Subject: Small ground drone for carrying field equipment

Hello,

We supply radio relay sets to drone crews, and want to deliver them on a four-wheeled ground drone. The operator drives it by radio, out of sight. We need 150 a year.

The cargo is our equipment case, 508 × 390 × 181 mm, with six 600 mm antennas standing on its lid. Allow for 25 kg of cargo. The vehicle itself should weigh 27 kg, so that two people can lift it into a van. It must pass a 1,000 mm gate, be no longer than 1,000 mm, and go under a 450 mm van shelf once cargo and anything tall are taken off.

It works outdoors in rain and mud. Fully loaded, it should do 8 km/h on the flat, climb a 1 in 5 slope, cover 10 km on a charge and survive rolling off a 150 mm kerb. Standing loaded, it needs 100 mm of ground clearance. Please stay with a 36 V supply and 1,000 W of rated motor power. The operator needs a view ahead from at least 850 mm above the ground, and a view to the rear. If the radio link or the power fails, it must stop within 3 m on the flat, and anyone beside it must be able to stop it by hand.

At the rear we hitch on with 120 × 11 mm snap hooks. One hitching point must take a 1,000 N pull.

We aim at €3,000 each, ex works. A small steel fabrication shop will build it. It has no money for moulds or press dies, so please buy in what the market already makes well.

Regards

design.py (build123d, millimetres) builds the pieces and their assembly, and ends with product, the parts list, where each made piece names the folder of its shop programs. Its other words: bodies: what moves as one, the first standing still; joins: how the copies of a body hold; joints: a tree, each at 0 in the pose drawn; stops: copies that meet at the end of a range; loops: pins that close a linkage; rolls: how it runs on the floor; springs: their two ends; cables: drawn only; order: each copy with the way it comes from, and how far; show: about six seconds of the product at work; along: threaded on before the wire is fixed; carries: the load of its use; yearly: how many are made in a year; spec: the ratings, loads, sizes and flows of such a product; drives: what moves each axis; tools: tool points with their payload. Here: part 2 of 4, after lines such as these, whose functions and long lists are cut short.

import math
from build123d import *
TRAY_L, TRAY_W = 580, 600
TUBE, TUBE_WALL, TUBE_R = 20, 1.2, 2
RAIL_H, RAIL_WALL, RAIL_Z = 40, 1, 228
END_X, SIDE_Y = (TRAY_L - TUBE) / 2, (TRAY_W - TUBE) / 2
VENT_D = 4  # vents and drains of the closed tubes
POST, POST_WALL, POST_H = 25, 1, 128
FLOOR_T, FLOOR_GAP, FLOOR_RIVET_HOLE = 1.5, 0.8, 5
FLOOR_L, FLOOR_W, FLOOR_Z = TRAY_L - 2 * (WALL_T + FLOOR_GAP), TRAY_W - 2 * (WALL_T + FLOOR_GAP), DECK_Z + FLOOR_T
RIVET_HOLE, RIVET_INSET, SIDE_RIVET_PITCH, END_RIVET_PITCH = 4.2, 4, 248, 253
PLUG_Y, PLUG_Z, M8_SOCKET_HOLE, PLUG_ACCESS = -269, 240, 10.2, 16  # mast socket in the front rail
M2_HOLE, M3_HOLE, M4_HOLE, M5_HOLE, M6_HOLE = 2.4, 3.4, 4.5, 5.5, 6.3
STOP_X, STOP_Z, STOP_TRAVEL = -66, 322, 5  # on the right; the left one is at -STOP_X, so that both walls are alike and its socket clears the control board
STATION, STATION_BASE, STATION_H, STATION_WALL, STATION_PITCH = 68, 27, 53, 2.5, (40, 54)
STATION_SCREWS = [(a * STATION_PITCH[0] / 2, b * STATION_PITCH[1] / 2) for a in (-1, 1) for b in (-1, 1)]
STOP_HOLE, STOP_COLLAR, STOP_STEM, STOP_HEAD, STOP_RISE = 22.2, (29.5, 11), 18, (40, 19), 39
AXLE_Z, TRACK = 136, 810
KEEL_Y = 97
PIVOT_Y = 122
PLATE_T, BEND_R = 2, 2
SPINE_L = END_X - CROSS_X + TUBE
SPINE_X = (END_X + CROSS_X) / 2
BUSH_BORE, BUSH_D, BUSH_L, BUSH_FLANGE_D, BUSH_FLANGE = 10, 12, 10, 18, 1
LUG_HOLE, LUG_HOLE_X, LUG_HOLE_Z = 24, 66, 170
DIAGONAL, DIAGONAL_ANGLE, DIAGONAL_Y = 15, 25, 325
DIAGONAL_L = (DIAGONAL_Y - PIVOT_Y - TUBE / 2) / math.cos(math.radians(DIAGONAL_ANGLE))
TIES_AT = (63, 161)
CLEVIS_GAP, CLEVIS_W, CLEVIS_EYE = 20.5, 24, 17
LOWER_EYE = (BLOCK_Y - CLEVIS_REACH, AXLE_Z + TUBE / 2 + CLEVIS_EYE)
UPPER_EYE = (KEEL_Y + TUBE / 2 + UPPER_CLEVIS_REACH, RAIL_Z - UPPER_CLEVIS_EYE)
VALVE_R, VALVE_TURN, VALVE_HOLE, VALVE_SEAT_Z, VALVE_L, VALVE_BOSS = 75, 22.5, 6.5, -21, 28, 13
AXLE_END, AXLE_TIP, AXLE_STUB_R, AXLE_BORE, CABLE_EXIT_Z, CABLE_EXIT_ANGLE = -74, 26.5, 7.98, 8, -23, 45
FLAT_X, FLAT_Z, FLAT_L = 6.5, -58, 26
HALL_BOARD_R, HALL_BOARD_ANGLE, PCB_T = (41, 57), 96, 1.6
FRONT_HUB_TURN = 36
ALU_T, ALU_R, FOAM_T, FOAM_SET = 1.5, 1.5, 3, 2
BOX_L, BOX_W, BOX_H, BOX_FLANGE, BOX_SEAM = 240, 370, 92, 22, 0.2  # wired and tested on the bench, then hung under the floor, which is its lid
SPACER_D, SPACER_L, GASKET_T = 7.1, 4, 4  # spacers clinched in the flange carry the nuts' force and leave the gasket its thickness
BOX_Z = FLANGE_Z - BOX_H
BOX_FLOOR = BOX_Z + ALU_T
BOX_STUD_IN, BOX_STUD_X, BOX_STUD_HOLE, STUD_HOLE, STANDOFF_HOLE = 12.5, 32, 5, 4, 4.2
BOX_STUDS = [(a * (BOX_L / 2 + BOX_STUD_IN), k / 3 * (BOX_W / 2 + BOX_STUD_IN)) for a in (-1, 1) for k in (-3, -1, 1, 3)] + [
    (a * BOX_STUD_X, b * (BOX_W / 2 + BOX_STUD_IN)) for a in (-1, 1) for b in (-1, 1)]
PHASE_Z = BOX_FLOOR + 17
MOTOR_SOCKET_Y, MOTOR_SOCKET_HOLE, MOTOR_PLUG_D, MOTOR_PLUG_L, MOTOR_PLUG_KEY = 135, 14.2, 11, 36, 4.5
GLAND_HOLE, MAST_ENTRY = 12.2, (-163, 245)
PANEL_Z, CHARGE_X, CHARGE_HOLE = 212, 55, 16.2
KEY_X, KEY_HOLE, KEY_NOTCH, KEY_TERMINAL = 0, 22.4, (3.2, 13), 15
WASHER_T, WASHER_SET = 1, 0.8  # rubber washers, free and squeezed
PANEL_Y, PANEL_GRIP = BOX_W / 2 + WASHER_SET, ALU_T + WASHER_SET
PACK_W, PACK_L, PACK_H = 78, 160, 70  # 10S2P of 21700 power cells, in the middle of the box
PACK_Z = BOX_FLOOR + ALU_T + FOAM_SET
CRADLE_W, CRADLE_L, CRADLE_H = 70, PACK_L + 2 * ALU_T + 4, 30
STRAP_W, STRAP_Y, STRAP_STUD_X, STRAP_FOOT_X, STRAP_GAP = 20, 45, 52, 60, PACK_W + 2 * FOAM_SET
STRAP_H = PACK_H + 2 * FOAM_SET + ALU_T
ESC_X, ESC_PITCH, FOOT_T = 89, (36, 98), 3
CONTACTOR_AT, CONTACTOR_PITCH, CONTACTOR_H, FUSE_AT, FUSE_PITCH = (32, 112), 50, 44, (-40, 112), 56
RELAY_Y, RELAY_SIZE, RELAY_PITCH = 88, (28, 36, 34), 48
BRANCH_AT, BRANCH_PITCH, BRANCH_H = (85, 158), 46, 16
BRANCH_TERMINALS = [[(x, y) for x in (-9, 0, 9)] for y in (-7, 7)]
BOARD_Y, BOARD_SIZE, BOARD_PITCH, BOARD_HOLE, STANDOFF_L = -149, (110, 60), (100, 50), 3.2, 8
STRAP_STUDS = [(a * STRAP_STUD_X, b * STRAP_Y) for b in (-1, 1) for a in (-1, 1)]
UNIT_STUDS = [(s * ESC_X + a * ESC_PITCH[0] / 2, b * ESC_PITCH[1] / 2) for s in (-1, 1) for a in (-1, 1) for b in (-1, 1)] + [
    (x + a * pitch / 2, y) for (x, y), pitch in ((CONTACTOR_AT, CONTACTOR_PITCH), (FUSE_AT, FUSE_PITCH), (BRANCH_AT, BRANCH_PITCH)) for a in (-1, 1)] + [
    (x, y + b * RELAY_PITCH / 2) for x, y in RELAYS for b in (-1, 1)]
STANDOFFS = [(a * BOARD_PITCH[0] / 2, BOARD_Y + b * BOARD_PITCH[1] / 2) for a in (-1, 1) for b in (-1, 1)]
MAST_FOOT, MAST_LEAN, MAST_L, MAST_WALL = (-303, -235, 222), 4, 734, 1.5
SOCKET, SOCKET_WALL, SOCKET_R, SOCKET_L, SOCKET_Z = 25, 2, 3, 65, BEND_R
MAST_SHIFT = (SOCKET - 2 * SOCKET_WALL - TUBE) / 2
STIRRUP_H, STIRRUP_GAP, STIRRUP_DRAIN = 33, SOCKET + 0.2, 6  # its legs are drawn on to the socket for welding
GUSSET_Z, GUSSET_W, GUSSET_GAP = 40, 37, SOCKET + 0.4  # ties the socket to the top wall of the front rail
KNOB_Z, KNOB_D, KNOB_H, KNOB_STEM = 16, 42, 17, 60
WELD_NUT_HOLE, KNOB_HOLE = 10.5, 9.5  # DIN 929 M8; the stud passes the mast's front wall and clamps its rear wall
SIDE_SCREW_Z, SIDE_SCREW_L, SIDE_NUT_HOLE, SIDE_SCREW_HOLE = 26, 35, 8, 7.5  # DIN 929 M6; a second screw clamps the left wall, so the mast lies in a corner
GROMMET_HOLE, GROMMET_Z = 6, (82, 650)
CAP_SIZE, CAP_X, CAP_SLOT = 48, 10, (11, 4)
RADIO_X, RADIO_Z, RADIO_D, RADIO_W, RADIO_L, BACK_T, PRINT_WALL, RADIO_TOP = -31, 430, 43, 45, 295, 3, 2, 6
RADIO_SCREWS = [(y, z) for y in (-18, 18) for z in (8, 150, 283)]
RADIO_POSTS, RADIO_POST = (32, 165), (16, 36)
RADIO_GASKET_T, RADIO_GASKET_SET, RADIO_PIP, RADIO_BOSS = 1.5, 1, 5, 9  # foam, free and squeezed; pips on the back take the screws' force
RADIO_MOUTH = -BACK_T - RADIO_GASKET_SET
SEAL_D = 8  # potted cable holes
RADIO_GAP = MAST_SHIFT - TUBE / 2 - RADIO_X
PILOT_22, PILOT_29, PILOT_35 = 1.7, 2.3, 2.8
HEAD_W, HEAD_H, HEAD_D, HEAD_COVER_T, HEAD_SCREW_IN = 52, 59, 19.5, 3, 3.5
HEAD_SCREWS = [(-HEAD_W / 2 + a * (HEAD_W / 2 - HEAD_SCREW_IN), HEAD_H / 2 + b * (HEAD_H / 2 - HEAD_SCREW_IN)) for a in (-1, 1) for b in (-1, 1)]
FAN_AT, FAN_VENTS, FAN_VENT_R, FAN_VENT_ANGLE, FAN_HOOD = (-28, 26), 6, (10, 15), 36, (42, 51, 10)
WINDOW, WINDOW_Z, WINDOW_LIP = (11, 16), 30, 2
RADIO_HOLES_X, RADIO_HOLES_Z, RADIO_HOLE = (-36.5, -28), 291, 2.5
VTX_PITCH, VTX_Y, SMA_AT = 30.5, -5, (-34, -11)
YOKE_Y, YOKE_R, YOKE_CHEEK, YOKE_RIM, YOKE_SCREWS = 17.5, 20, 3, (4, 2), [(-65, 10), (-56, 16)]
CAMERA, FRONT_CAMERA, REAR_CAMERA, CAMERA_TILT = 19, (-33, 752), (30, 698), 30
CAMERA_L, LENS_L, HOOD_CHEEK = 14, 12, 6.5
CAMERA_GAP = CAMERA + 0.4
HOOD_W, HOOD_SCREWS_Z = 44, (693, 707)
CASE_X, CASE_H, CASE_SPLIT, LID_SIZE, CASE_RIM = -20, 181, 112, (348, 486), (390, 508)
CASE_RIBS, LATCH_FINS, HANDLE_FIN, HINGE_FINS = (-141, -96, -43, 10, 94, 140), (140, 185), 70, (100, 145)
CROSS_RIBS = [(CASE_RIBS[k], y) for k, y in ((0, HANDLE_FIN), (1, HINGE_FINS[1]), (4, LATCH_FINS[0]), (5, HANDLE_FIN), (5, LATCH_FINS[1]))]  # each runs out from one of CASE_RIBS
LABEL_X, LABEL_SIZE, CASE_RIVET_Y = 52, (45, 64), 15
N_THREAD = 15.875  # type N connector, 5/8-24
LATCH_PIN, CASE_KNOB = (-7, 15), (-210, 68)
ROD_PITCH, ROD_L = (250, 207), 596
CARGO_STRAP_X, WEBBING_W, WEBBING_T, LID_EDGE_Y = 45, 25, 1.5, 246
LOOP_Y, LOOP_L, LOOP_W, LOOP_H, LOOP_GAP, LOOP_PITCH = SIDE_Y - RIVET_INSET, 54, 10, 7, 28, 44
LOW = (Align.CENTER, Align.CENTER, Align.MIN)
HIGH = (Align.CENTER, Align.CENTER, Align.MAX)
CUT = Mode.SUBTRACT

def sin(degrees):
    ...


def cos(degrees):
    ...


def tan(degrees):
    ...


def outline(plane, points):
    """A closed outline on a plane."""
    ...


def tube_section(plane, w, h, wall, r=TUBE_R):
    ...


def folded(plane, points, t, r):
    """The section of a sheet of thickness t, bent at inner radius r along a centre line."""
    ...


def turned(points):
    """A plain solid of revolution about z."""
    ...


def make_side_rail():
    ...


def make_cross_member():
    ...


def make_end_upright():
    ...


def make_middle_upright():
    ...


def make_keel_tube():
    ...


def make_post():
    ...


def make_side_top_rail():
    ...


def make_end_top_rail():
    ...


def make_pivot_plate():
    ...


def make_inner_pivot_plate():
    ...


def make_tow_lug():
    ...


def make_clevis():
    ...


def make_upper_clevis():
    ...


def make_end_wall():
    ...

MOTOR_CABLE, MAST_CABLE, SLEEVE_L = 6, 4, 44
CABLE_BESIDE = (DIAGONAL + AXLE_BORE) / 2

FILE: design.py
# ======================================================================== belly box
def make_belly_box():
    # The corner seams, drawn open as they leave the brake, are welded and dressed flat
    m, bend = ALU_T / 2, ALU_T + ALU_R
    with BuildPart() as box:
        for plane, half, across, flange in ((Plane.XZ, BOX_L / 2, BOX_W / 2, BOX_W / 2 + BOX_FLANGE), (Plane.YZ, BOX_W / 2, BOX_L / 2, BOX_L / 2 + ALU_R - BOX_SEAM)):
            side = [(half - m, m), (half - m, BOX_H - m), (half + BOX_FLANGE, BOX_H - m)]
            extrude(folded(plane, [(-a, z) for a, z in side[::-1]] + side, ALU_T, ALU_R), across - bend, both=True)
            with BuildSketch(plane), Locations((0, BOX_H / 2)), GridLocations(2 * (half - m), 0, 2, 1):
                Rectangle(ALU_T, BOX_H - 2 * bend)  # the walls close up at the welded corners
            extrude(amount=across - ALU_T - BOX_SEAM, both=True)
            with BuildSketch(plane), Locations((0, BOX_H - m)), GridLocations(2 * half + ALU_R + BOX_FLANGE, 0, 2, 1):
                Rectangle(BOX_FLANGE - ALU_R, ALU_T)
            extrude(amount=flange, both=True)
        for places, d, z in ((BOX_STUDS, SPACER_D, BOX_H), (STRAP_STUDS + UNIT_STUDS, STUD_HOLE, 0), (STANDOFFS, STANDOFF_HOLE, 0)):
            with Locations(*[(x, y, z) for x, y in places]):
                Cylinder(d / 2, 4 * ALU_T, mode=CUT)
        with BuildSketch(Plane.YZ), Locations((0, PHASE_Z - BOX_Z)), GridLocations(2 * MOTOR_SOCKET_Y, 0, 2, 1):
            Circle(MOTOR_SOCKET_HOLE / 2)
        extrude(amount=BOX_L, both=True, mode=CUT)
        for way, d in ((-1, M8_SOCKET_HOLE), (1, GLAND_HOLE)):  # mast socket at the front, breather at the rear
            with BuildSketch(Plane.YZ), Locations((MAST_ENTRY[0], MAST_ENTRY[1] - BOX_Z)):
                Circle(d / 2)
            extrude(amount=way * BOX_L, mode=CUT)
        with BuildSketch(Plane.XZ):
            for x, d in ((STOP_X, M8_SOCKET_HOLE), (KEY_X, KEY_HOLE), (CHARGE_X, CHARGE_HOLE)):
                with Locations((x, PANEL_Z - BOX_Z)):
                    Circle(d / 2)
            with Locations((KEY_X, PANEL_Z - BOX_Z)):
                Rectangle(*KEY_NOTCH, align=(Align.CENTER, Align.MIN))
        extrude(amount=-BOX_W, mode=CUT)
        with BuildSketch(Plane.XZ), Locations((-STOP_X, PANEL_Z - BOX_Z)):
            Circle(M8_SOCKET_HOLE / 2)  # for the left stop button
        extrude(amount=BOX_W, mode=CUT)
    return box.part


def make_corner_seal():
    """Seam sealer up the inside of a box corner and in its two bend reliefs; the box's outer faces meet on the z axis."""
    bend = ALU_T + ALU_R
    with BuildPart() as seal:
        for width, z, height in ((bend, 0, bend), (ALU_R, 0, BOX_H), (bend + ALU_R, BOX_H - bend, bend)):
            with Locations((-bend, -bend, z)):
                Box(width, width, height, align=Align.MIN)
    return seal.part


def make_box_gasket():
    with BuildPart() as gasket:
        with BuildSketch():
            RectangleRounded(BOX_L + 2 * BOX_FLANGE, BOX_W + 2 * BOX_FLANGE, 2)
            RectangleRounded(BOX_L + 2 * ALU_R, BOX_W + 2 * ALU_R, 2, mode=CUT)
            with Locations(*BOX_STUDS):
                Circle(SPACER_D / 2 + 0.2, mode=CUT)
        extrude(amount=GASKET_T)
    return gasket.part


def make_battery_cradle():
    m = ALU_T / 2
    with BuildPart() as cradle:
        extrude(folded(Plane.YZ, [(m - CRADLE_L / 2, CRADLE_H), (m - CRADLE_L / 2, m), (CRADLE_L / 2 - m, m), (CRADLE_L / 2 - m, CRADLE_H)], ALU_T, ALU_R), CRADLE_W / 2, both=True)
        with BuildSketch():
            with GridLocations(0, 2 * STRAP_Y, 1, 2):
                Rectangle(2 * STRAP_FOOT_X, STRAP_W)
            with GridLocations(2 * STRAP_STUD_X, 2 * STRAP_Y, 2, 2):
                Circle(M4_HOLE / 2, mode=CUT)
        extrude(amount=ALU_T)
    return cradle.part


def make_battery_strap():
    m = ALU_T / 2
    side = [(STRAP_GAP / 2 + m, STRAP_H - m), (STRAP_GAP / 2 + m, m), (STRAP_FOOT_X, m)]
    with BuildPart() as strap:
        extrude(folded(Plane.XZ, [(-x, z) for x, z in side[::-1]] + side, ALU_T, ALU_R), STRAP_W / 2, both=True)
        with GridLocations(2 * STRAP_STUD_X, 0, 2, 1):
            Hole(M4_HOLE / 2)
    return strap.part


def make_battery_pad():
    with BuildPart() as pad:
        with BuildSketch():
            RectangleRounded(CRADLE_W, STRAP_W, 2)
        extrude(amount=FOAM_T)
    return pad.part


def make_battery():
    with BuildPart() as pack:
        Box(PACK_W, PACK_L, PACK_H, align=LOW)
        fillet(pack.edges().filter_by(Axis.Z), 9)
        fillet(pack.faces().sort_by(Axis.Z)[-1].edges(), 3)
        with Locations((-22, PACK_L / 2, PACK_H - 17), (22, PACK_L / 2, PACK_H - 17)):
            Box(14, 14, 9)  # keyed power and charge sockets
    return pack.part


def make_motor_controller():
    with BuildPart() as controller:
        with BuildSketch():
            RectangleRounded(50, 110, 4)
            with GridLocations(*ESC_PITCH, 2, 2):
                Circle(M4_HOLE / 2, mode=CUT)
        extrude(amount=FOOT_T)
        Box(50, 82, 28, align=LOW)
        with Locations((0, -12, 28)), GridLocations(7, 0, 7, 1):
            Box(3.5, 36, 8, mode=CUT)  # fins
        with Locations((0, 0, 17)), GridLocations(0, 90, 1, 2):
            Box(18, 8, 14)  # motor sockets
        with Locations((0, 25, 28), (0, -36, 28)):
            Box(18, 9, 4, align=LOW)  # supply and signal sockets
    return controller.part


def make_contactor():
    with BuildPart() as contactor:
        with BuildSketch():
            RectangleRounded(CONTACTOR_PITCH + 12, 34, 5)
            with GridLocations(CONTACTOR_PITCH, 0, 2, 1):
                Circle(M4_HOLE / 2, mode=CUT)
        extrude(amount=FOOT_T)
        with BuildSketch():
            RectangleRounded(36, 34, 5)
        extrude(amount=CONTACTOR_H)
        with Locations((0, 0, CONTACTOR_H)), GridLocations(18, 0, 2, 1):
            Cylinder(4, 6, align=LOW)
    return contactor.part


def make_brake_relay():
    with BuildPart() as relay:
        with BuildSketch():
            RectangleRounded(RELAY_SIZE[0], RELAY_PITCH + 10, 4)
            with GridLocations(0, RELAY_PITCH, 1, 2):
                Circle(M4_HOLE / 2, mode=CUT)
        extrude(amount=FOOT_T)
        Box(*RELAY_SIZE, align=LOW)
    return relay.part


def make_fuse_holder():
    with BuildPart() as holder:
        with BuildSketch():
            RectangleRounded(FUSE_PITCH + 12, 20, 5)
            with GridLocations(FUSE_PITCH, 0, 2, 1):
                Circle(M4_HOLE / 2, mode=CUT)
        extrude(amount=FOOT_T)
        Box(42, 20, 14, align=LOW)
        with Locations((0, 0, 14)):
            Box(16, 12, 5, align=LOW)
            with GridLocations(30, 0, 2, 1):
                Cylinder(4, 7, align=LOW)
    return holder.part


def make_fuse_block():
    with BuildPart() as block:
        with BuildSketch():
            RectangleRounded(BRANCH_PITCH + 10, 22, 4)
            with GridLocations(BRANCH_PITCH, 0, 2, 1):
                Circle(M4_HOLE / 2, mode=CUT)
        extrude(amount=FOOT_T)
        Box(30, 22, BRANCH_H, align=LOW)
        with Locations(*[(x, 0, BRANCH_H) for x, y in BRANCH_TERMINALS[0]]):
            Box(3.8, 10.9, 4, align=LOW)  # the fuses
    return block.part


def make_control_board():
    with BuildPart() as board:
        with BuildSketch():
            Rectangle(*BOARD_SIZE)
            with GridLocations(*BOARD_PITCH, 2, 2):
                Circle(BOARD_HOLE / 2, mode=CUT)
        extrude(amount=PCB_T)
    return board.part


def station_shell(closed, open_end):
    """Base or lid of the stop button's box, between its closed face and the joint."""
    way = math.copysign(1, open_end - closed)
    with BuildPart() as shell:
        with BuildSketch(Plane.XY.offset(closed)):
            RectangleRounded(STATION, STATION, 5)
        extrude(amount=open_end - closed)
        with BuildSketch(Plane.XY.offset(open_end)):
            RectangleRounded(STATION - 2 * STATION_WALL, STATION - 2 * STATION_WALL, 3.5)
        extrude(amount=closed - open_end + way * STATION_WALL, mode=CUT)
    return shell.part


def make_stop_box_base():
    with BuildPart() as base:
        add(station_shell(0, STATION_BASE))
        with Locations(*STATION_SCREWS):
            Hole(M4_HOLE / 2)
        with BuildSketch(Plane.XZ), Locations((0, STATION_BASE / 2)):
            Circle(GLAND_HOLE / 2)
        extrude(amount=STATION, mode=CUT)
    return base.part


def make_stop_box_lid():
    with BuildPart() as lid:
        add(station_shell(STATION_H, STATION_BASE))
        fillet(lid.edges().group_by(Axis.Z)[-1], 2)
        Hole(STOP_HOLE / 2)
        with Locations((0, 0, STATION_H)), GridLocations(STATION - 13, STATION - 13, 2, 2):
            Cylinder(3, 3, mode=CUT)  # sunk lid screws
    return lid.part


STOP_FRONT, STOP_BACK = STATION_H + STOP_COLLAR[1], STATION_H - 9
STOP_FLOOR = STOP_FRONT - STOP_TRAVEL - 1


def make_stop_button_head():
    with BuildPart() as head:
        with Locations((0, 0, STATION_H + STOP_RISE)):
            Cylinder(STOP_HEAD[0] / 2, STOP_HEAD[1], align=HIGH)
        fillet(head.edges().group_by(Axis.Z)[-1], STOP_HEAD[1] / 2)
        fillet(head.edges().group_by(Axis.Z)[0], 1.5)
        with Locations((0, 0, STOP_FLOOR + STOP_TRAVEL)):
            Cylinder(STOP_STEM / 2, STOP_HEAD[1], align=LOW)
    return head.part


def make_stop_button_body():
    r, bore, under = STOP_COLLAR[0] / 2, STOP_STEM / 2 + 0.15, STATION_H - STATION_WALL
    return turned([(0, STOP_FLOOR), (bore, STOP_FLOOR), (bore, STOP_FRONT), (r - 1, STOP_FRONT), (r, STOP_FRONT - 1), (r, STATION_H), (11, STATION_H),
                   (11, under), (r, under), (r, STOP_BACK), (0, STOP_BACK)])


def make_stop_button_contacts():
    with BuildPart() as contacts:
        with Locations((0, 0, STOP_BACK)):
            Box(30, 34, 6, align=HIGH)
            with GridLocations(10.2, 0, 2, 1):
                Box(9.8, 36, 36, align=HIGH)
    return contacts.part


def make_key_switch():
    with BuildPart() as switch:
        revolve(outline(Plane.XZ, [(0, 2), (9.6, 2), (9.6, 9), (13.5, 9), (15, 7.5), (15, 0), (11, 0), (11, -16), (0, -16)]), Axis.Z)
        with Locations((0, 11.5, 0)):
            Box(3, 2.4, PANEL_GRIP - 0.1, align=HIGH)  # the lug that keeps it from turning
        with Locations((0, 0, -12)), GridLocations(22, 0, 2, 1):
            Box(4, 22, 4, align=HIGH, mode=CUT)  # flats for the contacts' carrier
    return switch.part


def make_key_switch_seal():
    with BuildPart() as seal:
        with BuildSketch():
            Circle(15)
            Circle(11, mode=CUT)
            Rectangle(*KEY_NOTCH, align=(Align.CENTER, Align.MIN), mode=CUT)
        extrude(amount=WASHER_T)
    return seal.part


def make_key_switch_contacts():
    with BuildPart() as contacts:
        with Locations((0, 0, -12)):
            Box(30, 34, 8, align=HIGH)
            Box(9.8, 40, 33, align=HIGH)
            Box(18, 22, 4, align=HIGH, mode=CUT)
    return contacts.part


def make_charge_socket():
    return turned([(0, -19), (3.4, -19), (3.4, -15), (8, -15), (8, 0), (10, 0), (10, 4), (6, 4), (6, -5), (4.2, -5), (4.2, 3.5), (0, 3.5)])


def make_charge_cap():
    return turned([(0, 4), (4.5, 4), (4.5, -3), (6, -3), (6, 4), (8, 4), (8, 11), (0, 11)])


def make_breather():
    return turned([(2.5, -7), (6, -7), (6, 0), (8.5, 0), (8.5, 6), (7, 7.5), (0, 7.5), (0, 3), (2.5, 3)])


def make_cable_clip():
    """Stuck on at z = 0, round a cable that runs along y."""
    with BuildPart() as clip:
        Box(16, 16, 1, align=LOW)
        with BuildSketch(Plane.XZ), Locations((0, 1 + MAST_CABLE / 2)):
            RectangleRounded(MAST_CABLE + 2.4, MAST_CABLE + 2, 1.5)
            Circle(MAST_CABLE / 2, mode=CUT)
        extrude(amount=4, both=True)
    return clip.part


def make_switch_key():
    with BuildPart() as key:
        with Locations((0, 0, 2)):
            Cylinder(9.5, 8, align=LOW)
            Box(2, 8, 22, align=LOW)
        with BuildSketch(Plane.YZ), Locations((0, 32)):
            RectangleRounded(24, 20, 7)
        extrude(amount=1, both=True)
    return key.part


def make_gland():
    with BuildPart() as gland:
        revolve(outline(Plane.XZ, [(3.5, -7), (6, -7), (6, 0), (7.5, 0), (7.5, 1), (6.2, 1), (6.2, 6), (7.2, 6), (7.2, 16), (5, 21), (3.5, 21)]), Axis.Z)
        for z, h in ((1, 4), (6, 7.5)):
            with BuildSketch(Plane.XY.offset(z)):
                RegularPolygon(7.5, 6, major_radius=False)
                Circle(3.5, mode=CUT)
            extrude(amount=h)
    return gland.part


def make_m8_socket():
    """Fitted from behind: its flange, with a sealing ring, lies on the panel's inner face at z = 0."""
    return turned([(0, -9), (3.5, -9), (3.5, -2), (6.5, -2), (6.5, 0), (5, 0), (5, 8), (4, 8), (4, 3), (0, 3)])


def make_m8_plug():
    """In the socket's coordinates."""
    with BuildPart() as plug:
        revolve(outline(Plane.XZ, [(0, 3.6), (3.6, 3.6), (4, 4), (4, 8), (4.5, 8), (4.5, 35), (3.5, 37), (0, 37)]), Axis.Z)
        with BuildSketch(Plane.XY.offset(14)):
            RegularPolygon(4.75, 6, major_radius=False)
        extrude(amount=8)
    return plug.part


def keyed_nose(z, depth):
    with BuildPart() as nose:
        with Locations((0, 0, z)):
            Cylinder(MOTOR_PLUG_D / 2, depth, align=LOW)
        split(bisect_by=Plane.YZ.offset(MOTOR_PLUG_KEY), keep=Keep.BOTTOM)
    return nose.part


def make_motor_socket():
    """Fitted from behind, like the M8 socket."""
    with BuildPart() as socket:
        revolve(outline(Plane.XZ, [(0, -11), (5, -11), (5, -2), (9, -2), (9, 0), (7, 0), (7, 10), (0, 10)]), Axis.Z)
        add(keyed_nose(0, 10), mode=CUT)
    return socket.part


def make_motor_plug():
    """In the socket's coordinates."""
    r = MOTOR_PLUG_D / 2
    with BuildPart() as plug:
        revolve(outline(Plane.XZ, [(0, 10), (r, 10), (r, MOTOR_PLUG_L - 10), (MOTOR_CABLE / 2 + 0.8, MOTOR_PLUG_L), (0, MOTOR_PLUG_L)]), Axis.Z)
        add(keyed_nose(0, 10))
        chamfer(plug.faces().sort_by(Axis.Z)[0].edges(), 0.5)
    return plug.part


def make_grommet(hole, bore, t, flange, lip):
    with BuildPart() as grommet:
        with Locations((0, 0, lip / 2), (0, 0, -t - lip / 2)):
            Cylinder(flange / 2, lip)
        fillet(grommet.edges().filter_by(GeomType.CIRCLE), 0.4 * lip)
        Cylinder(hole / 2, t, align=HIGH)
        Hole(bore / 2)
    return grommet.part


# ======================================================================== mast
def rail_face(z):
    """Where the front rail's face lies, across the leaning mast, at height z on it."""
    return (-TRAY_L / 2 - MAST_FOOT[0]) / cos(MAST_LEAN) + z * tan(MAST_LEAN)


def make_mast_stirrup():
    half = (STIRRUP_GAP + PLATE_T) / 2
    with BuildPart() as stirrup:
        extrude(folded(Plane.YZ, [(-half, STIRRUP_H), (-half, -PLATE_T / 2), (half, -PLATE_T / 2), (half, STIRRUP_H)], PLATE_T, BEND_R), SOCKET, both=True)
        extrude(outline(Plane.XZ, [(-SOCKET / 2, -PLATE_T), (SOCKET / 2, -PLATE_T), (SOCKET / 2, BEND_R + 1), (rail_face(BEND_R + 2), BEND_R + 2),
                                   (rail_face(STIRRUP_H), STIRRUP_H), (-SOCKET / 2, STIRRUP_H)]), SOCKET, both=True, mode=Mode.INTERSECT)
        Hole(STIRRUP_DRAIN / 2)
        with BuildSketch(Plane.XZ), Locations((0, SIDE_SCREW_Z)):
            Circle(SIDE_NUT_HOLE / 2)
        extrude(amount=-SOCKET, mode=CUT)
    return stirrup.part


def make_mast_gusset():
    with BuildPart() as gusset:
        with BuildSketch():
            Rectangle(rail_face(GUSSET_Z), GUSSET_W, align=(Align.MIN, Align.CENTER))
            Rectangle(SOCKET, GUSSET_GAP, mode=CUT)
        extrude(amount=PLATE_T)
    return gusset.part


def make_mast_socket():
    with BuildPart() as socket:
        extrude(tube_section(Plane.XY, SOCKET, SOCKET, SOCKET_WALL, SOCKET_R), SOCKET_L)
        with BuildSketch(Plane.YZ), Locations((0, KNOB_Z - SOCKET_Z)):
            Circle(WELD_NUT_HOLE / 2)
        extrude(amount=-SOCKET, mode=CUT)
        with BuildSketch(Plane.XZ), Locations((0, SIDE_SCREW_Z - SOCKET_Z)):
            Circle(SIDE_SCREW_HOLE / 2)
        extrude(amount=-SOCKET, mode=CUT)
    return socket.part


GROMMET_WAYS = [(0, -1, 0), (-1, 0, 0)]
MAST_HOLES = [(way, z, GROMMET_HOLE) for way, z in zip(GROMMET_WAYS, GROMMET_Z)] + [((-1, 0, 0), RADIO_Z + z, PILOT_35) for z in RADIO_POSTS] + [
    ((1, 0, 0), z, PILOT_29) for z in HOOD_SCREWS_Z] + [((-1, 0, 0), KNOB_Z, KNOB_HOLE), ((0, 1, 0), SIDE_SCREW_Z, SIDE_SCREW_HOLE)]


def make_mast():
    with BuildPart() as mast:
        extrude(tube_section(Plane.XY, TUBE, TUBE, MAST_WALL), MAST_L)
        for way, z, d in MAST_HOLES:
            with Locations(Plane((0, 0, z), z_dir=way)):
                Cylinder(d / 2, TUBE, align=LOW, mode=CUT)
    return mast.part


def make_mast_cap():
    with BuildPart() as cap:
        with BuildSketch():
            RectangleRounded(CAP_SIZE, CAP_SIZE, 1)
            with Locations((-CAP_X - 2, 0)):
                SlotOverall(*CAP_SLOT, mode=CUT)
        extrude(amount=PLATE_T)
    return cap.part


def make_knob():
    with BuildPart() as knob:
        Cylinder(KNOB_D / 2, KNOB_H, align=LOW)
        fillet(knob.edges().filter_by(GeomType.CIRCLE), 2)
        with PolarLocations(KNOB_D / 2 + 1.4, 16):
            Cylinder(2, KNOB_H, align=LOW, mode=CUT)
    return knob.part


def make_radio_back():
    """The back of the long housing, from x = 0 toward -x, with two posts that reach the mast."""
    with BuildPart() as back:
        Box(BACK_T, RADIO_W, RADIO_L, align=(Align.MAX, Align.CENTER, Align.MIN))
        with BuildSketch(Plane.YZ), Locations(*[(0, z) for z in RADIO_POSTS]):
            RectangleRounded(*RADIO_POST, 3)
        extrude(amount=RADIO_GAP)
        with Locations(*[Location((-BACK_T, 0, z), (0, -90, 0)) for z in RADIO_POSTS]):
            CounterBoreHole(2, 4.5, RADIO_GAP)
        with BuildSketch(Plane.YZ), Locations(*RADIO_SCREWS):
            Circle(RADIO_PIP / 2)
        extrude(amount=RADIO_MOUTH)
        with BuildSketch(Plane.YZ):
            with Locations(*RADIO_SCREWS):
                Circle(M3_HOLE / 2)
            with Locations((0, GROMMET_Z[1] - RADIO_Z)):
                Circle(SEAL_D / 2)
        extrude(amount=RADIO_MOUTH, mode=CUT)
    return back.part


def make_radio_gasket():
    """Its x runs across the housing and its y up."""
    with BuildPart() as gasket:
        with BuildSketch():
            Rectangle(RADIO_W, RADIO_L, align=(Align.CENTER, Align.MIN))
            with Locations((0, PRINT_WALL)):
                Rectangle(RADIO_W - 2 * PRINT_WALL, RADIO_L - PRINT_WALL - RADIO_TOP, align=(Align.CENTER, Align.MIN), mode=CUT)
            with Locations(*RADIO_SCREWS):
                Rectangle(RADIO_BOSS, RADIO_BOSS)
                Circle(RADIO_PIP / 2 + 0.1, mode=CUT)
        extrude(amount=RADIO_GASKET_T)
    return gasket.part


def make_radio_housing():
    """The long housing, open toward the mast, with the video transmitter's tray on top."""
    with BuildPart() as housing:
        with Locations((RADIO_MOUTH, 0, 0)):
            Box(RADIO_D + RADIO_MOUTH, RADIO_W, RADIO_L, align=(Align.MAX, Align.CENTER, Align.MIN))
        fillet(housing.edges().filter_by(Axis.Z).group_by(Axis.X)[0], 1.5)
        with Locations((0, 0, PRINT_WALL)):
            Box(RADIO_D - PRINT_WALL, RADIO_W - 2 * PRINT_WALL, RADIO_L - PRINT_WALL - RADIO_TOP, align=(Align.MAX, Align.CENTER, Align.MIN), mode=CUT)
        with BuildSketch(Plane.YZ.offset(RADIO_MOUTH)), Locations(*RADIO_SCREWS):
            Rectangle(RADIO_BOSS, RADIO_BOSS)
        extrude(amount=-11)
        with BuildSketch(Plane.YZ.offset(RADIO_MOUTH)), Locations(*RADIO_SCREWS):
            Circle(PILOT_29 / 2)
        extrude(amount=-8.5, mode=CUT)
        with BuildSketch(Plane.XZ.offset(RADIO_W / 2)), Locations(*[(x, RADIO_HOLES_Z) for x in RADIO_HOLES_X]):
            Circle(RADIO_HOLE / 2)
        extrude(amount=-PRINT_WALL / 2, mode=CUT)
        with Locations((0, 0, RADIO_L)):
            Box(HEAD_W, HEAD_D, HEAD_H, align=(Align.MAX, Align.MAX, Align.MIN))
        with BuildSketch(Plane.XZ.offset(PRINT_WALL)):
            with Locations((-HEAD_W / 2, RADIO_L + HEAD_H / 2)):
                Rectangle(HEAD_W - 2 * PRINT_WALL, HEAD_H - 2 * PRINT_WALL)
            with Locations((0, RADIO_L)), Locations(*HEAD_SCREWS):
                Rectangle(2 * HEAD_SCREW_IN, 2 * HEAD_SCREW_IN, mode=CUT)
        extrude(amount=HEAD_D - PRINT_WALL, mode=CUT)
        with BuildSketch(Plane.XZ.offset(HEAD_D)), Locations((0, RADIO_L)), Locations(*HEAD_SCREWS):
            Circle(PILOT_29 / 2)
        extrude(amount=-8.5, mode=CUT)
        with BuildSketch(Plane.XZ), Locations((FAN_AT[0], RADIO_L + FAN_AT[1])), GridLocations(VTX_PITCH, VTX_PITCH, 2, 2):
            Circle(2.75)
        extrude(amount=-VTX_Y)
        with BuildSketch(Plane.XZ), Locations((FAN_AT[0], RADIO_L + FAN_AT[1])), GridLocations(VTX_PITCH, VTX_PITCH, 2, 2):
            Circle(PILOT_22 / 2)
        extrude(amount=-VTX_Y, mode=CUT)
        with Locations((*SMA_AT, RADIO_L + HEAD_H)):
            Cylinder(3.25, 3 * PRINT_WALL, mode=CUT)  # SMA bulkhead socket
        with Locations((0, -HEAD_D / 2, RADIO_L + WINDOW_Z)):  # the air leaves rearward, beside the camera leads, by a window with a drip lip
            Box(WINDOW_LIP, WINDOW[0] + 2 * WINDOW_LIP, WINDOW[1] + 2 * WINDOW_LIP, align=(Align.MIN, Align.CENTER, Align.CENTER))
            Box(3 * PRINT_WALL, *WINDOW, mode=CUT)
        with Locations((FAN_AT[0], 0, RADIO_L + PRINT_WALL)):
            Box(18, 3 * PRINT_WALL, 3, align=LOW, mode=CUT)  # drains the tray over the housing's roof
        with Locations((FAN_AT[0], -HEAD_D / 2, RADIO_L + PRINT_WALL)):
            Cylinder(SEAL_D / 2 + 1.5, BACK_T, align=LOW)  # the cable way stands above the tray's floor
            Cylinder(SEAL_D / 2, 3 * RADIO_TOP, mode=CUT)
        with Locations((3 * PRINT_WALL - RADIO_D, 0, 0)):
            Cylinder(VENT_D / 2, 3 * PRINT_WALL, mode=CUT)  # drain
        with Locations(*[(x - RADIO_X, y, RADIO_L) for x, y in YOKE_SCREWS]):
            Cylinder(PILOT_29 / 2, 3 * RADIO_TOP, mode=CUT)
    return housing.part


def make_head_cover():
    """Lies in the xy plane; the fan's hood rises along z."""
    w, h, rise = FAN_HOOD
    with BuildPart() as cover:
        with BuildSketch():
            with Locations((-HEAD_W / 2, HEAD_H / 2)):
                RectangleRounded(HEAD_W, HEAD_H, 1.5)
            with Locations(*HEAD_SCREWS):
                Circle(M3_HOLE / 2, mode=CUT)
        extrude(amount=HEAD_COVER_T)
        for inset, mode in ((0, Mode.ADD), (PRINT_WALL, CUT)):
            with BuildSketch() as hood:
                with Locations((FAN_AT[0] + 1, HEAD_H / 2)):
                    Rectangle(w - 2 * inset, h - 2 * inset)
                chamfer(hood.vertices(), 6.5 - 0.6 * inset)
            extrude(amount=HEAD_COVER_T + rise - inset, mode=mode)
        with BuildSketch(Plane.XY.offset(rise)) as vents:
            with Locations(FAN_AT), PolarLocations(0, FAN_VENTS, 30):
                Polygon(*[(r, s * r * tan(FAN_VENT_ANGLE / 2)) for s in (-1, 1) for r in FAN_VENT_R[::-s]], align=None)
            fillet(vents.vertices(), 1.5)
        extrude(amount=rise, mode=CUT)
    return cover.part


TILT_STOP = CAMERA_L / 2 * cos(CAMERA_TILT) + CAMERA / 2 * sin(CAMERA_TILT) + 0.03


def make_camera_yoke():
    """About the front camera's tilt axis."""
    foot = RADIO_Z + RADIO_L - FRONT_CAMERA[1]
    with BuildPart() as yoke:
        with BuildSketch(Plane.XZ):
            RegularPolygon(YOKE_R, 8, major_radius=False, rotation=22.5)
            Polygon((-19, foot), (3, foot), (15, -12), (-19, 5), align=None)
        extrude(amount=CAMERA / 2 + YOKE_CHEEK, both=True)
        with BuildSketch(Plane.XZ):  # a raised rim round each cheek
            RegularPolygon(YOKE_R, 8, major_radius=False, rotation=22.5)
            RegularPolygon(YOKE_R - YOKE_RIM[0], 8, major_radius=False, rotation=22.5, mode=CUT)
        extrude(amount=CAMERA / 2 + YOKE_CHEEK + YOKE_RIM[1], both=True)
        extrude(outline(Plane.XZ, [(-25, foot + 3), (25, foot + 3), (25, 25), (0, 25), (0, 16), (-25, 16)]), CAMERA_GAP / 2, both=True, mode=CUT)
        with Locations((TILT_STOP, 0, 0)), GridLocations(0, CAMERA_GAP - 5, 1, 2):
            Box(3, 5, 18, align=(Align.MIN, Align.CENTER, Align.CENTER))  # tilt stops
        with Locations((-19, -CAMERA / 2 - YOKE_CHEEK, foot)):
            Box(19, 17, 3, align=(Align.MAX, Align.MIN, Align.MIN))
        with Locations(*[(x - FRONT_CAMERA[0], y - YOKE_Y, foot) for x, y in YOKE_SCREWS]):
            Cylinder(M3_HOLE / 2, 6, mode=CUT)
        with Locations(Rot(90, 0, 0)):
            Hole(M2_HOLE / 2)
    return yoke.part


HOOD_BACK = MAST_SHIFT + TUBE / 2 - REAR_CAMERA[0]


def make_camera_hood():
    """About the rear camera's tilt axis."""
    top = MAST_L - REAR_CAMERA[1]
    with BuildPart() as hood:
        with BuildSketch(Plane.XZ) as cheek:
            Polygon((HOOD_BACK, top), (HOOD_BACK, -13), (10, -13), (10, 14), (4, top), align=None)
            fillet(cheek.vertices().group_by(Axis.X)[-1], 8)
        extrude(amount=HOOD_W / 2, both=True)
        extrude(outline(Plane.XZ, [(HOOD_BACK + 3, top - 2), (HOOD_BACK + 3, -14), (12, -14), (12, -4), (7.5, -4), (7.5, 13), (2, top - 2)]), HOOD_W / 2 - 2.5, both=True, mode=CUT)
        with Locations(Rot(90, 0, 0)):
            Cylinder(5, HOOD_W - 1)
        with Locations((0, 0, 1)):
            Box(2 * (-HOOD_BACK - 3), CAMERA_GAP, 28, mode=CUT)
        with Locations((-TILT_STOP, 0, 0)), GridLocations(0, CAMERA_GAP - 5, 1, 2):
            Box(-HOOD_BACK - TILT_STOP, 5, 18, align=(Align.MAX, Align.CENTER, Align.CENTER))  # tilt stops
        for s in (-1, 1):
            with Locations(Location((0, s * HOOD_W / 2, 0), (-s * 90, 0, 0))):
                CounterBoreHole(M2_HOLE / 2, 2.6, HOOD_W / 2 - CAMERA / 2 - HOOD_CHEEK, HOOD_W / 2)
        with BuildSketch(Plane.YZ), Locations(*[(0, z - REAR_CAMERA[1]) for z in HOOD_SCREWS_Z]):
            Circle(M3_HOLE / 2)
        extrude(amount=HOOD_BACK, mode=CUT)
    return hood.part


def make_camera():
    """19 mm micro camera, looking along +x."""
    with BuildPart() as camera:
        Box(CAMERA_L, CAMERA, CAMERA)
        fillet(camera.edges().filter_by(Axis.X), 2.5)
        with BuildSketch(Plane.YZ):
            Circle(7)
        extrude(amount=LENS_L)
        with BuildSketch(Plane.YZ.offset(LENS_L)):
            Circle(5)
        extrude(amount=-1, mode=CUT)
        for s in (-1, 1):
            with Locations(Location((0, s * CAMERA / 2, 0), (s * 90, 0, 0))):
                Cylinder(1, 4, align=LOW, mode=CUT)
    return camera.part


def make_video_transmitter():
    with BuildPart() as unit:
        with BuildSketch():
            RectangleRounded(36, 36, 3)
            with GridLocations(VTX_PITCH, VTX_PITCH, 2, 2):
                Circle(M2_HOLE / 2, mode=CUT)
        extrude(amount=2)
        Box(24, 34, 12, align=LOW)
        with Locations((0, 0, 12)), GridLocations(0, 4, 1, 8):
            Box(24, 2, 12, mode=CUT)  # heat sink
    return unit.part


def make_fan():
    with BuildPart() as fan:
        with BuildSketch():
            RectangleRounded(25, 25, 2)
            Circle(11.5, mode=CUT)
            Circle(6.5)
            with PolarLocations(9, 7):
                Rectangle(7, 2, rotation=25)
        extrude(amount=10)
    return fan.part


def make_receiver():
    with BuildPart() as receiver:
        Box(7, 20, 36, align=(Align.MIN, Align.CENTER, Align.CENTER))
        fillet(receiver.edges().filter_by(Axis.X), 2)
    return receiver.part


def make_dipole():
    with BuildPart() as dipole:
        Box(1, 12, 160, align=(Align.MIN, Align.CENTER, Align.CENTER))
        Box(4, 8, 10, align=(Align.MIN, Align.CENTER, Align.CENTER))
    return dipole.part


def make_sma_socket():
    return turned([(0, -7), (2, -7), (2, -4), (4, -4), (4, -PRINT_WALL), (3.175, -PRINT_WALL), (3.175, 8), (0, 8)])


def make_whip_plug():
    with BuildPart() as plug:
        with BuildSketch():
            RegularPolygon(4.5, 6, major_radius=False)
        extrude(amount=7)
        Cylinder(4.4, 14, align=LOW)
        Cylinder(3.175, 5.5, align=LOW, mode=CUT)
    return plug.part


def make_whip():
    return turned([(0, 14), (4, 14), (4, 30), (2.8, 40), (2.2, 168), (1, 170), (0, 170)])


# ======================================================================== cargo
def case_rim(z, height):
    with BuildPart() as rim:
        with BuildSketch(Plane.XY.offset(z)) as plan:
            Rectangle(*CASE_RIM)
            chamfer(plan.vertices(), 26)
            fillet(plan.vertices(), 14)
            with Locations((CASE_RIM[0] / 2, 0)):
                RectangleRounded(26, 2 * HANDLE_FIN - 24, 2, mode=CUT)  # recess of the handle
            with Locations(*[(CASE_RIM[0] / 2 - 9, s * 213) for s in (-1, 1)]):
                Circle(3.5, mode=CUT)  # padlock holes
        extrude(amount=height)
    return rim.part


def case_shell(z0, z1, grow):
    """The rounded box of base or lid from the split at z0 to its closed face at z1."""
    with BuildPart() as shell:
        with BuildSketch(Plane.XY.offset(z0)):
            RectangleRounded(LID_SIZE[0] + 2 * grow, LID_SIZE[1] + 2 * grow, 30 + grow)
        extrude(amount=z1 - z0 + grow * math.copysign(1, z1 - z0))
        fillet(shell.faces().sort_by(Axis.Z)[-1 if z1 > z0 else 0].edges(), 18 + grow)
    return shell.part

def case_half(z0, z1):
    """Base or lid with its ribs and the fins that guard latches, handle and hinges."""
    way, side, edge = math.copysign(1, z1 - z0), LID_SIZE[0] / 2, CASE_RIM[0] / 2
    with BuildPart() as ribs:
        with Locations(*[(x, 0, z0) for x in CASE_RIBS]):
            Box(3.5, 2 * LID_SIZE[1], 2 * CASE_H)
        for x, y in CROSS_RIBS:
            with Locations((x, -y, z0), (x, y, z0)):
                Box(side + 2 - abs(x), 3.5, 2 * CASE_H, align=(Align.MIN if x > 0 else Align.MAX, Align.CENTER, Align.CENTER))
        add(case_shell(z0, z1, 2), mode=Mode.INTERSECT)
    with BuildPart() as half:
        add(case_shell(z0, z1, 0))
        add(ribs.part)
        add(case_rim(min(z0, z0 + way * 8), 8))
        for s, fins, reach in ((1, LATCH_FINS, edge + 2), (-1, HINGE_FINS, edge + 16)):
            for y in (*fins, *[-y for y in fins]):
                with BuildSketch(Plane.XZ.offset(y)):
                    with BuildLine():
                        bow = ThreePointArc((s * (side - 22), z1 - way), (s * (side + 4), z1 - way * 9), (s * reach, z1 - way * 38))
                        Polyline(bow @ 1, (s * reach, z0), (s * (side - 22), z0), bow @ 0)
                    make_face()
                extrude(amount=2.2, both=True)
        for y in (-HANDLE_FIN, HANDLE_FIN):
            extrude(outline(Plane.XZ.offset(y), [(side - 1, z0), (edge, z0), (edge, z0 + way * 8), (side - 1, z0 + way * 52)]), 2, both=True)
        add(case_shell(z0 - way, z1, -3), mode=CUT)
    return half.part


def make_case_base():
    with BuildPart() as base:
        add(case_half(CASE_SPLIT, 5))
        with GridLocations(LID_SIZE[0] - 120, LID_SIZE[1] - 180, 2, 2):
            Cylinder(12, 6, align=LOW)
    return base.part


def make_case_lid():
    with BuildPart() as lid:
        add(case_half(CASE_SPLIT, CASE_H))
        with Locations(Location((CASE_RIM[0] / 2 + LATCH_PIN[0], 0, CASE_SPLIT + LATCH_PIN[1]), (90, 0, 0))):
            Cylinder(2.5, 2 * LATCH_FINS[1] + 10, mode=CUT)
        with BuildSketch(Plane.XY.offset(CASE_H)), Locations((LABEL_X, 0)):
            RectangleRounded(*LABEL_SIZE, 2)  # sunk field for a label
        extrude(amount=-0.8, mode=CUT)
    return lid.part


def make_case_latch():
    with BuildPart() as latch:
        extrude(outline(Plane.XZ, [(0, 8), (-14, 8), (-14, 22), (-4, 22), (4, 10), (4, -30), (0, -30)]), (LATCH_FINS[1] - LATCH_FINS[0]) / 2 - 2.2, both=True)
        with Locations(Location((LATCH_PIN[0], 0, LATCH_PIN[1]), (90, 0, 0))):
            Hole(2.5)
    return latch.part


def make_case_handle():
    with BuildPart() as handle:
        with BuildSketch(Plane.YZ):
            RectangleRounded(2 * HANDLE_FIN - 28, 66, 12)
            with Locations((0, 14)):
                RectangleRounded(2 * HANDLE_FIN - 56, 60, 6, mode=CUT)
        extrude(amount=14)
    return handle.part


def make_case_pin():
    half = (LATCH_FINS[1] - LATCH_FINS[0]) / 2 + 4
    return turned([(0, -half), (2, -half), (2.5, 0.5 - half), (2.5, half - 0.5), (2, half), (0, half)])


def make_case_rivet():
    return turned([(0, 0), (2.5, 0), (2.5, 4), (1.5, 5), (0, 5)])


def make_case_knob():
    return turned([(0, 0), (7, 0), (7, 20), (16, 20), (17, 22), (17, 30), (15, 32), (0, 32)])


def make_rod_socket():
    with BuildPart() as socket:
        with BuildSketch():
            RectangleRounded(25, 25, 3)
        extrude(amount=2.5)
        Cylinder(10.5, 13, align=LOW)
        Cylinder(N_THREAD / 2, 22, align=LOW)
        with Locations((0, 0, 2.5)), GridLocations(18.3, 18.3, 2, 2):
            Cylinder(2.2, 1.8, align=LOW)
    return socket.part


def make_rod_antenna():
    return turned([(0, 23), (N_THREAD / 2, 23), (N_THREAD / 2, 13), (12.5, 13), (12.5, 46), (10.8, 49), (10.8, 55), (12, 56), (12, 61), (10, 63), (10, ROD_L - 20), (11.5, ROD_L - 20), (11.5, ROD_L - 1), (10.5, ROD_L), (0, ROD_L)])


def make_strap_loop():
    """Stands on the floor, its bar along x."""
    m = PLATE_T / 2
    side = [(LOOP_GAP / 2 + m, LOOP_H - m), (LOOP_GAP / 2 + m, m), (LOOP_L / 2, m)]
    with BuildPart() as loop:
        extrude(folded(Plane.XZ, [(-x, z) for x, z in side[::-1]] + side, PLATE_T, 1), LOOP_W / 2, both=True)
        with GridLocations(LOOP_PITCH, 0, 2, 1):
            Hole(RIVET_HOLE / 2)
    return loop.part


def make_cargo_strap():
    """Drawn tight over the case, above the floor at z = 0, with an eye round the bar of a loop at each end."""
    side = [(LID_EDGE_Y, CASE_H + WEBBING_T / 2), (LOOP_Y - 3, LOOP_H + WEBBING_T / 2)]
    with BuildPart() as strap:
        extrude(folded(Plane.YZ, [(-y, z) for y, z in side[::-1]] + side, WEBBING_T, 10), WEBBING_W / 2, both=True)
        with BuildSketch(Plane.YZ), Locations((-LOOP_Y, LOOP_H - PLATE_T / 2), (LOOP_Y, LOOP_H - PLATE_T / 2)):
            Rectangle(LOOP_W + 2 * WEBBING_T, PLATE_T + 2 * WEBBING_T)
            Rectangle(LOOP_W, PLATE_T, mode=CUT)
        extrude(amount=WEBBING_W / 2, both=True)
        with Locations((0, 110, CASE_H)):
            Box(30, 45, 12, align=LOW)  # cam buckle
    return strap.part


# ======================================================================== standard parts
def make_cap_screw(d, length):
    head = {2: 3.8, 4: 7, 5: 8.5}[d]
    with BuildPart() as screw:
        revolve(outline(Plane.XZ, [(0, -length), (0.4 * d, -length), (d / 2, 0.1 * d - length), (d / 2, 0), (head / 2, 0), (head / 2, 0.9 * d), (head / 2 - 0.1 * d, d), (0, d)]), Axis.Z)
        with BuildSketch(Plane.XY.offset(d)):
            RegularPolygon(0.39 * d, 6, major_radius=False)
        extrude(amount=-0.55 * d, mode=CUT)
    return screw.part


def make_button_screw(d, length):
    r, h = 0.95 * d, 0.55 * d
    with BuildPart() as screw:
        with BuildSketch(Plane.XZ):
            with BuildLine():
                Polyline((0.4 * d, h), (0, h), (0, -length), (0.4 * d, -length), (d / 2, 0.1 * d - length), (d / 2, 0), (r, 0), (r, 0.15 * h))
                RadiusArc((r, 0.15 * h), (0.4 * d, h), -1.1 * d)
            make_face()
        revolve(axis=Axis.Z)
        with BuildSketch(Plane.XY.offset(h)):
            RegularPolygon(0.3 * d, 6, major_radius=False)
        extrude(amount=-0.6 * h, mode=CUT)
    return screw.part


def make_pan_screw(d, length, point=0.12):
    r, h = 0.94 * d, 0.82 * d
    with BuildPart() as screw:
        revolve(outline(Plane.XZ, [(0, -length), (d * (0.5 - min(point, 0.4)), -length), (d / 2, point * d - length), (d / 2, 0), (r, 0), (r, 0.55 * h), (0.65 * r, h), (0, h)]), Axis.Z)
        with Locations((0, 0, h)):
            Box(d, 0.2 * d, h, mode=CUT)
            Box(0.2 * d, d, h, mode=CUT)
    return screw.part


def make_tapping_screw(d, length):
    return make_pan_screw(d, length, 0.8)


def make_hex_bolt(d, length, flats, head):
    with BuildPart() as bolt:
        with BuildSketch():
            RegularPolygon(flats / 2, 6, major_radius=False)
        extrude(amount=head)
        Cylinder(d / 2, length, align=HIGH)
        chamfer(bolt.edges().sort_by(Axis.Z)[0], 0.1 * d)
    return bolt.part


def make_flange_bolt(d, length, flats, head, flange):
    with BuildPart() as bolt:
        add(make_hex_bolt(d, length, flats, head))
        add(turned([(0, 0), (flange / 2, 0), (flange / 2, 1.1), (flats / 2, 2), (0, 2)]))
    return bolt.part


def make_nut(d, flats, height, collar=0):
    with BuildPart() as nut:
        with BuildSketch():
            RegularPolygon(flats / 2, 6, major_radius=False)
        extrude(amount=height)
        Cylinder(0.47 * flats, height + collar, align=LOW)
        Hole(d / 2)
    return nut.part


def make_ring(bore, outside, height):
    return turned([(bore / 2, 0), (outside / 2, 0), (outside / 2, height), (bore / 2, height)])


def make_pin(d, length):
    return turned([(0, 0), (d / 2, 0), (d / 2, length - 0.12 * d), (0.38 * d, length), (0, length)])


def make_rivet(foot=0):
    grip = foot + FLOOR_T + RAIL_WALL
    return turned([(0, 1), (1.2, 1), (1.2, 1.7), (2.8, 1.4), (4.2, 0.6), (4.2, 0), (2, 0), (2, -grip), (2.9, -grip - 1.2), (2.2, -grip - 4), (0, -grip - 5)])


def make_pivot_bush():
    deep = BUSH_FLANGE - BUSH_L
    return turned([(BUSH_BORE / 2, deep), (BUSH_D / 2 - 0.4, deep), (BUSH_D / 2, deep + 0.8), (BUSH_D / 2, 0), (BUSH_FLANGE_D / 2, 0), (BUSH_FLANGE_D / 2, BUSH_FLANGE), (BUSH_BORE / 2, BUSH_FLANGE)])


def make_post_plug():
    inside = POST - 2 * POST_WALL
    with BuildPart() as plug:
        with BuildSketch():
            RectangleRounded(POST, POST, TUBE_R)
        extrude(amount=4)
        fillet(plug.faces().sort_by(Axis.Z)[-1].edges(), 1.2)
        extrude(tube_section(Plane.XY, inside - 2.4, inside - 2.4, 1.6), -13)
        for k in range(1, 5):
            extrude(tube_section(Plane.XY.offset(-2.8 * k), inside + 0.08, inside + 0.08, 1.44, 1.5), 0.9)
    return plug.part


SNAP_HOOK_L = 120  # length over all
SNAP_HOOK_WIRE = 11  # wire diameter
SNAP_HOOK_WIDE = 60  # width of the wide end
SNAP_HOOK_EYE = 18  # inner width of the narrow end
SNAP_HOOK_LOW = 18.9  # height of the gate's rivet
SNAP_HOOK_TIP = 68.0  # height of the hook's end, where the gate closes


def make_snap_hook_hook():
    small, big = (SNAP_HOOK_EYE + SNAP_HOOK_WIRE) / 2, (SNAP_HOOK_WIDE - SNAP_HOOK_WIRE) / 2  # radii of the two ends, to the wire's middle
    high = SNAP_HOOK_L - 1.5 * SNAP_HOOK_WIRE - big
    turn = 180 + 2 * math.degrees(math.atan2(big - small, high - SNAP_HOOK_EYE / 2))
    with BuildPart() as hook:
        with BuildLine(Plane.XZ):  # from the gate's tip over the wide end, down the back and round to the rivet
            Line((small, SNAP_HOOK_TIP), (small, high))
            top = CenterArc((small - big, high), big, 0, turn)
            end = CenterArc((0, SNAP_HOOK_EYE / 2), small, turn, 360 - turn)
            Line(top @ 1, end @ 0)
            Line(end @ 1, (small, SNAP_HOOK_LOW + SNAP_HOOK_WIRE / 2))
        with BuildSketch(Plane((small, 0, SNAP_HOOK_LOW + SNAP_HOOK_WIRE / 2))):
            Circle(SNAP_HOOK_WIRE / 2)
        sweep()
        with Locations(*[(small, s * SNAP_HOOK_WIRE * 0.68, z) for s in (-1, 1) for z in (SNAP_HOOK_LOW + SNAP_HOOK_WIRE * 0.25, SNAP_HOOK_TIP - SNAP_HOOK_WIRE * 0.1)]):
            Box(2 * SNAP_HOOK_WIRE, SNAP_HOOK_WIRE, 2 * SNAP_HOOK_WIRE, mode=Mode.SUBTRACT)  # both ends are flattened, to go into the gate's forks
        with Locations((small - 0.83 * SNAP_HOOK_WIRE, 0, SNAP_HOOK_TIP + 0.45 * SNAP_HOOK_WIRE)):
            Box(2 * SNAP_HOOK_WIRE, SNAP_HOOK_WIRE, 0.44 * SNAP_HOOK_WIRE, mode=Mode.SUBTRACT)  # the notch that holds the gate's pin under load
        with Locations(Location((small, 0, SNAP_HOOK_LOW), (90, 0, 0))):
            Cylinder(0.175 * SNAP_HOOK_WIRE + 0.05, SNAP_HOOK_WIRE, mode=Mode.SUBTRACT)
    return hook.part


def make_snap_hook_gate():
    with BuildPart() as gate:
        with Locations(((SNAP_HOOK_EYE + SNAP_HOOK_WIRE) / 2, 0, SNAP_HOOK_LOW)):
            with Locations((0, 0, -SNAP_HOOK_WIRE / 2)):
                Cylinder(SNAP_HOOK_WIRE / 2, SNAP_HOOK_TIP - SNAP_HOOK_LOW + 1.34 * SNAP_HOOK_WIRE, align=(Align.CENTER, Align.CENTER, Align.MIN))
            Box(2 * SNAP_HOOK_WIRE, 0.4 * SNAP_HOOK_WIRE, 1.56 * SNAP_HOOK_WIRE, mode=Mode.SUBTRACT)  # fork round the rivet
            with Locations((0, 0, SNAP_HOOK_TIP - SNAP_HOOK_LOW - 0.15 * SNAP_HOOK_WIRE)):
                Box(2 * SNAP_HOOK_WIRE, 0.4 * SNAP_HOOK_WIRE, 2 * SNAP_HOOK_WIRE, align=(Align.CENTER, Align.CENTER, Align.MIN), mode=Mode.SUBTRACT)  # fork round the hook's end
            with Locations(Location((0, 0, 0), (90, 0, 0))):
                Cylinder(0.175 * SNAP_HOOK_WIRE, SNAP_HOOK_WIRE)  # rivet
            with Locations(Location((0, 0, SNAP_HOOK_TIP - SNAP_HOOK_LOW + 0.45 * SNAP_HOOK_WIRE), (90, 0, 0))):
                Cylinder(0.15 * SNAP_HOOK_WIRE, SNAP_HOOK_WIRE * 0.95)  # pin that hooks into the notch
    return gate.part


# ======================================================================== places
CORNERS = {"front left": (-1, -1), "front right": (-1, 1), "rear right": (1, 1), "rear left": (1, -1)}
SIGNS = list(CORNERS.values())
X, Y, Z = Vector(1, 0, 0), Vector(0, 1, 0), Vector(0, 0, 1)
FLIP = Rot(180, 0, 0)


def facing(origin, z_dir, x_dir=None):
    return Location(Plane(origin, x_dir=x_dir, z_dir=z_dir))


def hub_place(sx, sy):
    """A wheel's middle: z runs outward along the axle, x toward the near end of the cart."""
    return facing((sx * END_X, sy * TRACK / 2, AXLE_Z), sy * Y, sx * X)


def shock_place(sx, sy):
    return facing((sx * END_X, sy * UPPER_EYE[0], UPPER_EYE[1]), (0, sy * (LOWER_EYE[0] - UPPER_EYE[0]), LOWER_EYE[1] - UPPER_EYE[1]), X)


HUBS = [hub_place(*signs) for signs in SIGNS]
WHEELS = [hub * Rot(0, 0, FRONT_HUB_TURN * (sx < 0)) for hub, (sx, sy) in zip(HUBS, SIGNS)]
VALVES = [wheel * Rot(0, 0, VALVE_TURN) * Pos(VALVE_R, 0, VALVE_SEAT_Z) * FLIP for wheel in WHEELS]
SHOCKS = [shock_place(*signs) for signs in SIGNS]
LEG_Z = PIVOT_Y + TUBE / 2 - TRACK / 2
SPINE = facing((SPINE_X - END_X, 0, PIVOT_Y - TRACK / 2), X)
SPINE_ENDS = [SPINE * turn * Pos(0, 0, SPINE_L / 2) for turn in (Rot(0, 0, 0), FLIP)]
STRUT = facing((-TUBE / 2 - DIAGONAL_L * sin(DIAGONAL_ANGLE), 0, LEG_Z), Y, (sin(DIAGONAL_ANGLE), 0, cos(DIAGONAL_ANGLE)))
CABLE_SLEEVE = STRUT * facing((TIES_AT[1] - 4, CABLE_BESIDE, 0), X)
EXIT = Location((0, 0, CABLE_EXIT_Z), (0, CABLE_EXIT_ANGLE, 0))
TORQUE = facing((FLAT_X, 0, FLAT_Z), X, Y)
EYES = [facing((sx * END_X, sy * y, z), sx * X) for y, z in (UPPER_EYE, LOWER_EYE) for sx, sy in SIGNS]
CLEVIS_HALF = CLEVIS_GAP / 2 + PLATE_T
MOTOR_SOCKETS = [facing((sx * (BOX_L / 2 - ALU_T), sy * MOTOR_SOCKET_Y, PHASE_Z), sx * X, Z) for sx, sy in SIGNS]
BREATHER = facing((BOX_L / 2, *MAST_ENTRY), X)
KEY, CHARGE = [facing((x, PANEL_Y, PANEL_Z), Y, -X) for x in (KEY_X, CHARGE_X)]
STOPS = [facing((s * STOP_X, s * TRAY_W / 2, STOP_Z), s * Y, -s * X) for s in (1, -1)]  # right, left
STOP_GLANDS = [stop * facing((0, -STATION / 2, STATION_BASE / 2), -Y, X) for stop in STOPS]
MAST_PLUG, MAST_BOX_PLUG = facing((RAIL_WALL - TRAY_L / 2, PLUG_Y, PLUG_Z), -X), facing((ALU_T - BOX_L / 2, *MAST_ENTRY), -X)
STOP_PLUGS = [facing((s * STOP_X, s * (BOX_W / 2 - ALU_T), PANEL_Z), s * Y) for s in (1, -1)]
CRADLE_PADS = [facing((0, s * STRAP_Y, PACK_Z - FOAM_SET), Z, X) for s in (-1, 1)] + [
    facing((0, s * (PACK_L / 2 + FOAM_SET), PACK_Z + 14), -s * Y, X) for s in (-1, 1)]
STRAPS = [Pos(0, s * STRAP_Y, BOX_FLOOR + ALU_T) for s in (-1, 1)]
STRAP_PADS = [facing((0, 0, STRAP_H - ALU_T), -Z, X)] + [facing((s * STRAP_GAP / 2, 0, FOAM_SET + PACK_H / 2), -s * X, Z) for s in (-1, 1)]
BOARD_Z = BOX_Z + STANDOFF_L
MAST = Location(MAST_FOOT, (0, -MAST_LEAN, 0))
MAST_UP, MAST_BACK = sin(-MAST_LEAN) * X + cos(MAST_LEAN) * Z, cos(MAST_LEAN) * X + sin(MAST_LEAN) * Z
MAST_FACE = MAST_SHIFT - TUBE / 2
HOLDER = MAST * Pos(0, MAST_SHIFT, 0)
RADIO = MAST * Pos(RADIO_X, 0, RADIO_Z)
HEAD_Z = RADIO_Z + RADIO_L
HEAD = MAST * facing((RADIO_X, 0, HEAD_Z), -Y, X)
VTX = HEAD * Pos(*FAN_AT, -VTX_Y)
SMA = RADIO * Pos(*SMA_AT, RADIO_L + HEAD_H)
RADIO_INSIDE = RADIO_X - RADIO_D + PRINT_WALL
DIPOLE_Z = 535
FRONT_EYE, REAR_EYE = MAST * Pos(FRONT_CAMERA[0], YOKE_Y, FRONT_CAMERA[1]), MAST * Pos(REAR_CAMERA[0], 0, REAR_CAMERA[1])
TILT_SEATS = [eye * facing(s * (CAMERA / 2 + cheek) * Y, s * Y) for eye, cheek in ((FRONT_EYE, YOKE_CHEEK), (REAR_EYE, HOOD_CHEEK)) for s in (-1, 1)]
KNOB = HOLDER * facing((MAST_FACE + TUBE - MAST_WALL - KNOB_STEM, 0, KNOB_Z), -X)
HOOK = facing((TRAY_L / 2 + LUG_HOLE_X, -KEEL_Y, LUG_HOLE_Z - LUG_HOLE / 2 + 0.25), -Z, -Y)
CASE = Pos(CASE_X, 0, FLOOR_Z)
RODS = [CASE * Pos(a * ROD_PITCH[0] / 2, b * ROD_PITCH[1], CASE_H) for a in (-1, 1) for b in (-1, 0, 1)]
LATCH_Y = sum(LATCH_FINS) / 2

if __name__ == "__main__":
    side_rail, cross_member, end_upright, middle_upright = make_side_rail(), make_cross_member(), make_end_upright(), make_middle_upright()
    keel_tube, pivot_plate, tow_lug, clevis, post = make_keel_tube(), make_pivot_plate(), make_tow_lug(), make_clevis(), make_post()
    side_top_rail, end_top_rail, inner_pivot_plate, pivot_nut = make_side_top_rail(), make_end_top_rail(), make_inner_pivot_plate(), make_nut(8, 13, 6.8, 2.4)
    end_wall, post_plug, rivet, upper_clevis = make_end_wall(), make_post_plug(), make_rivet(), make_upper_clevis()
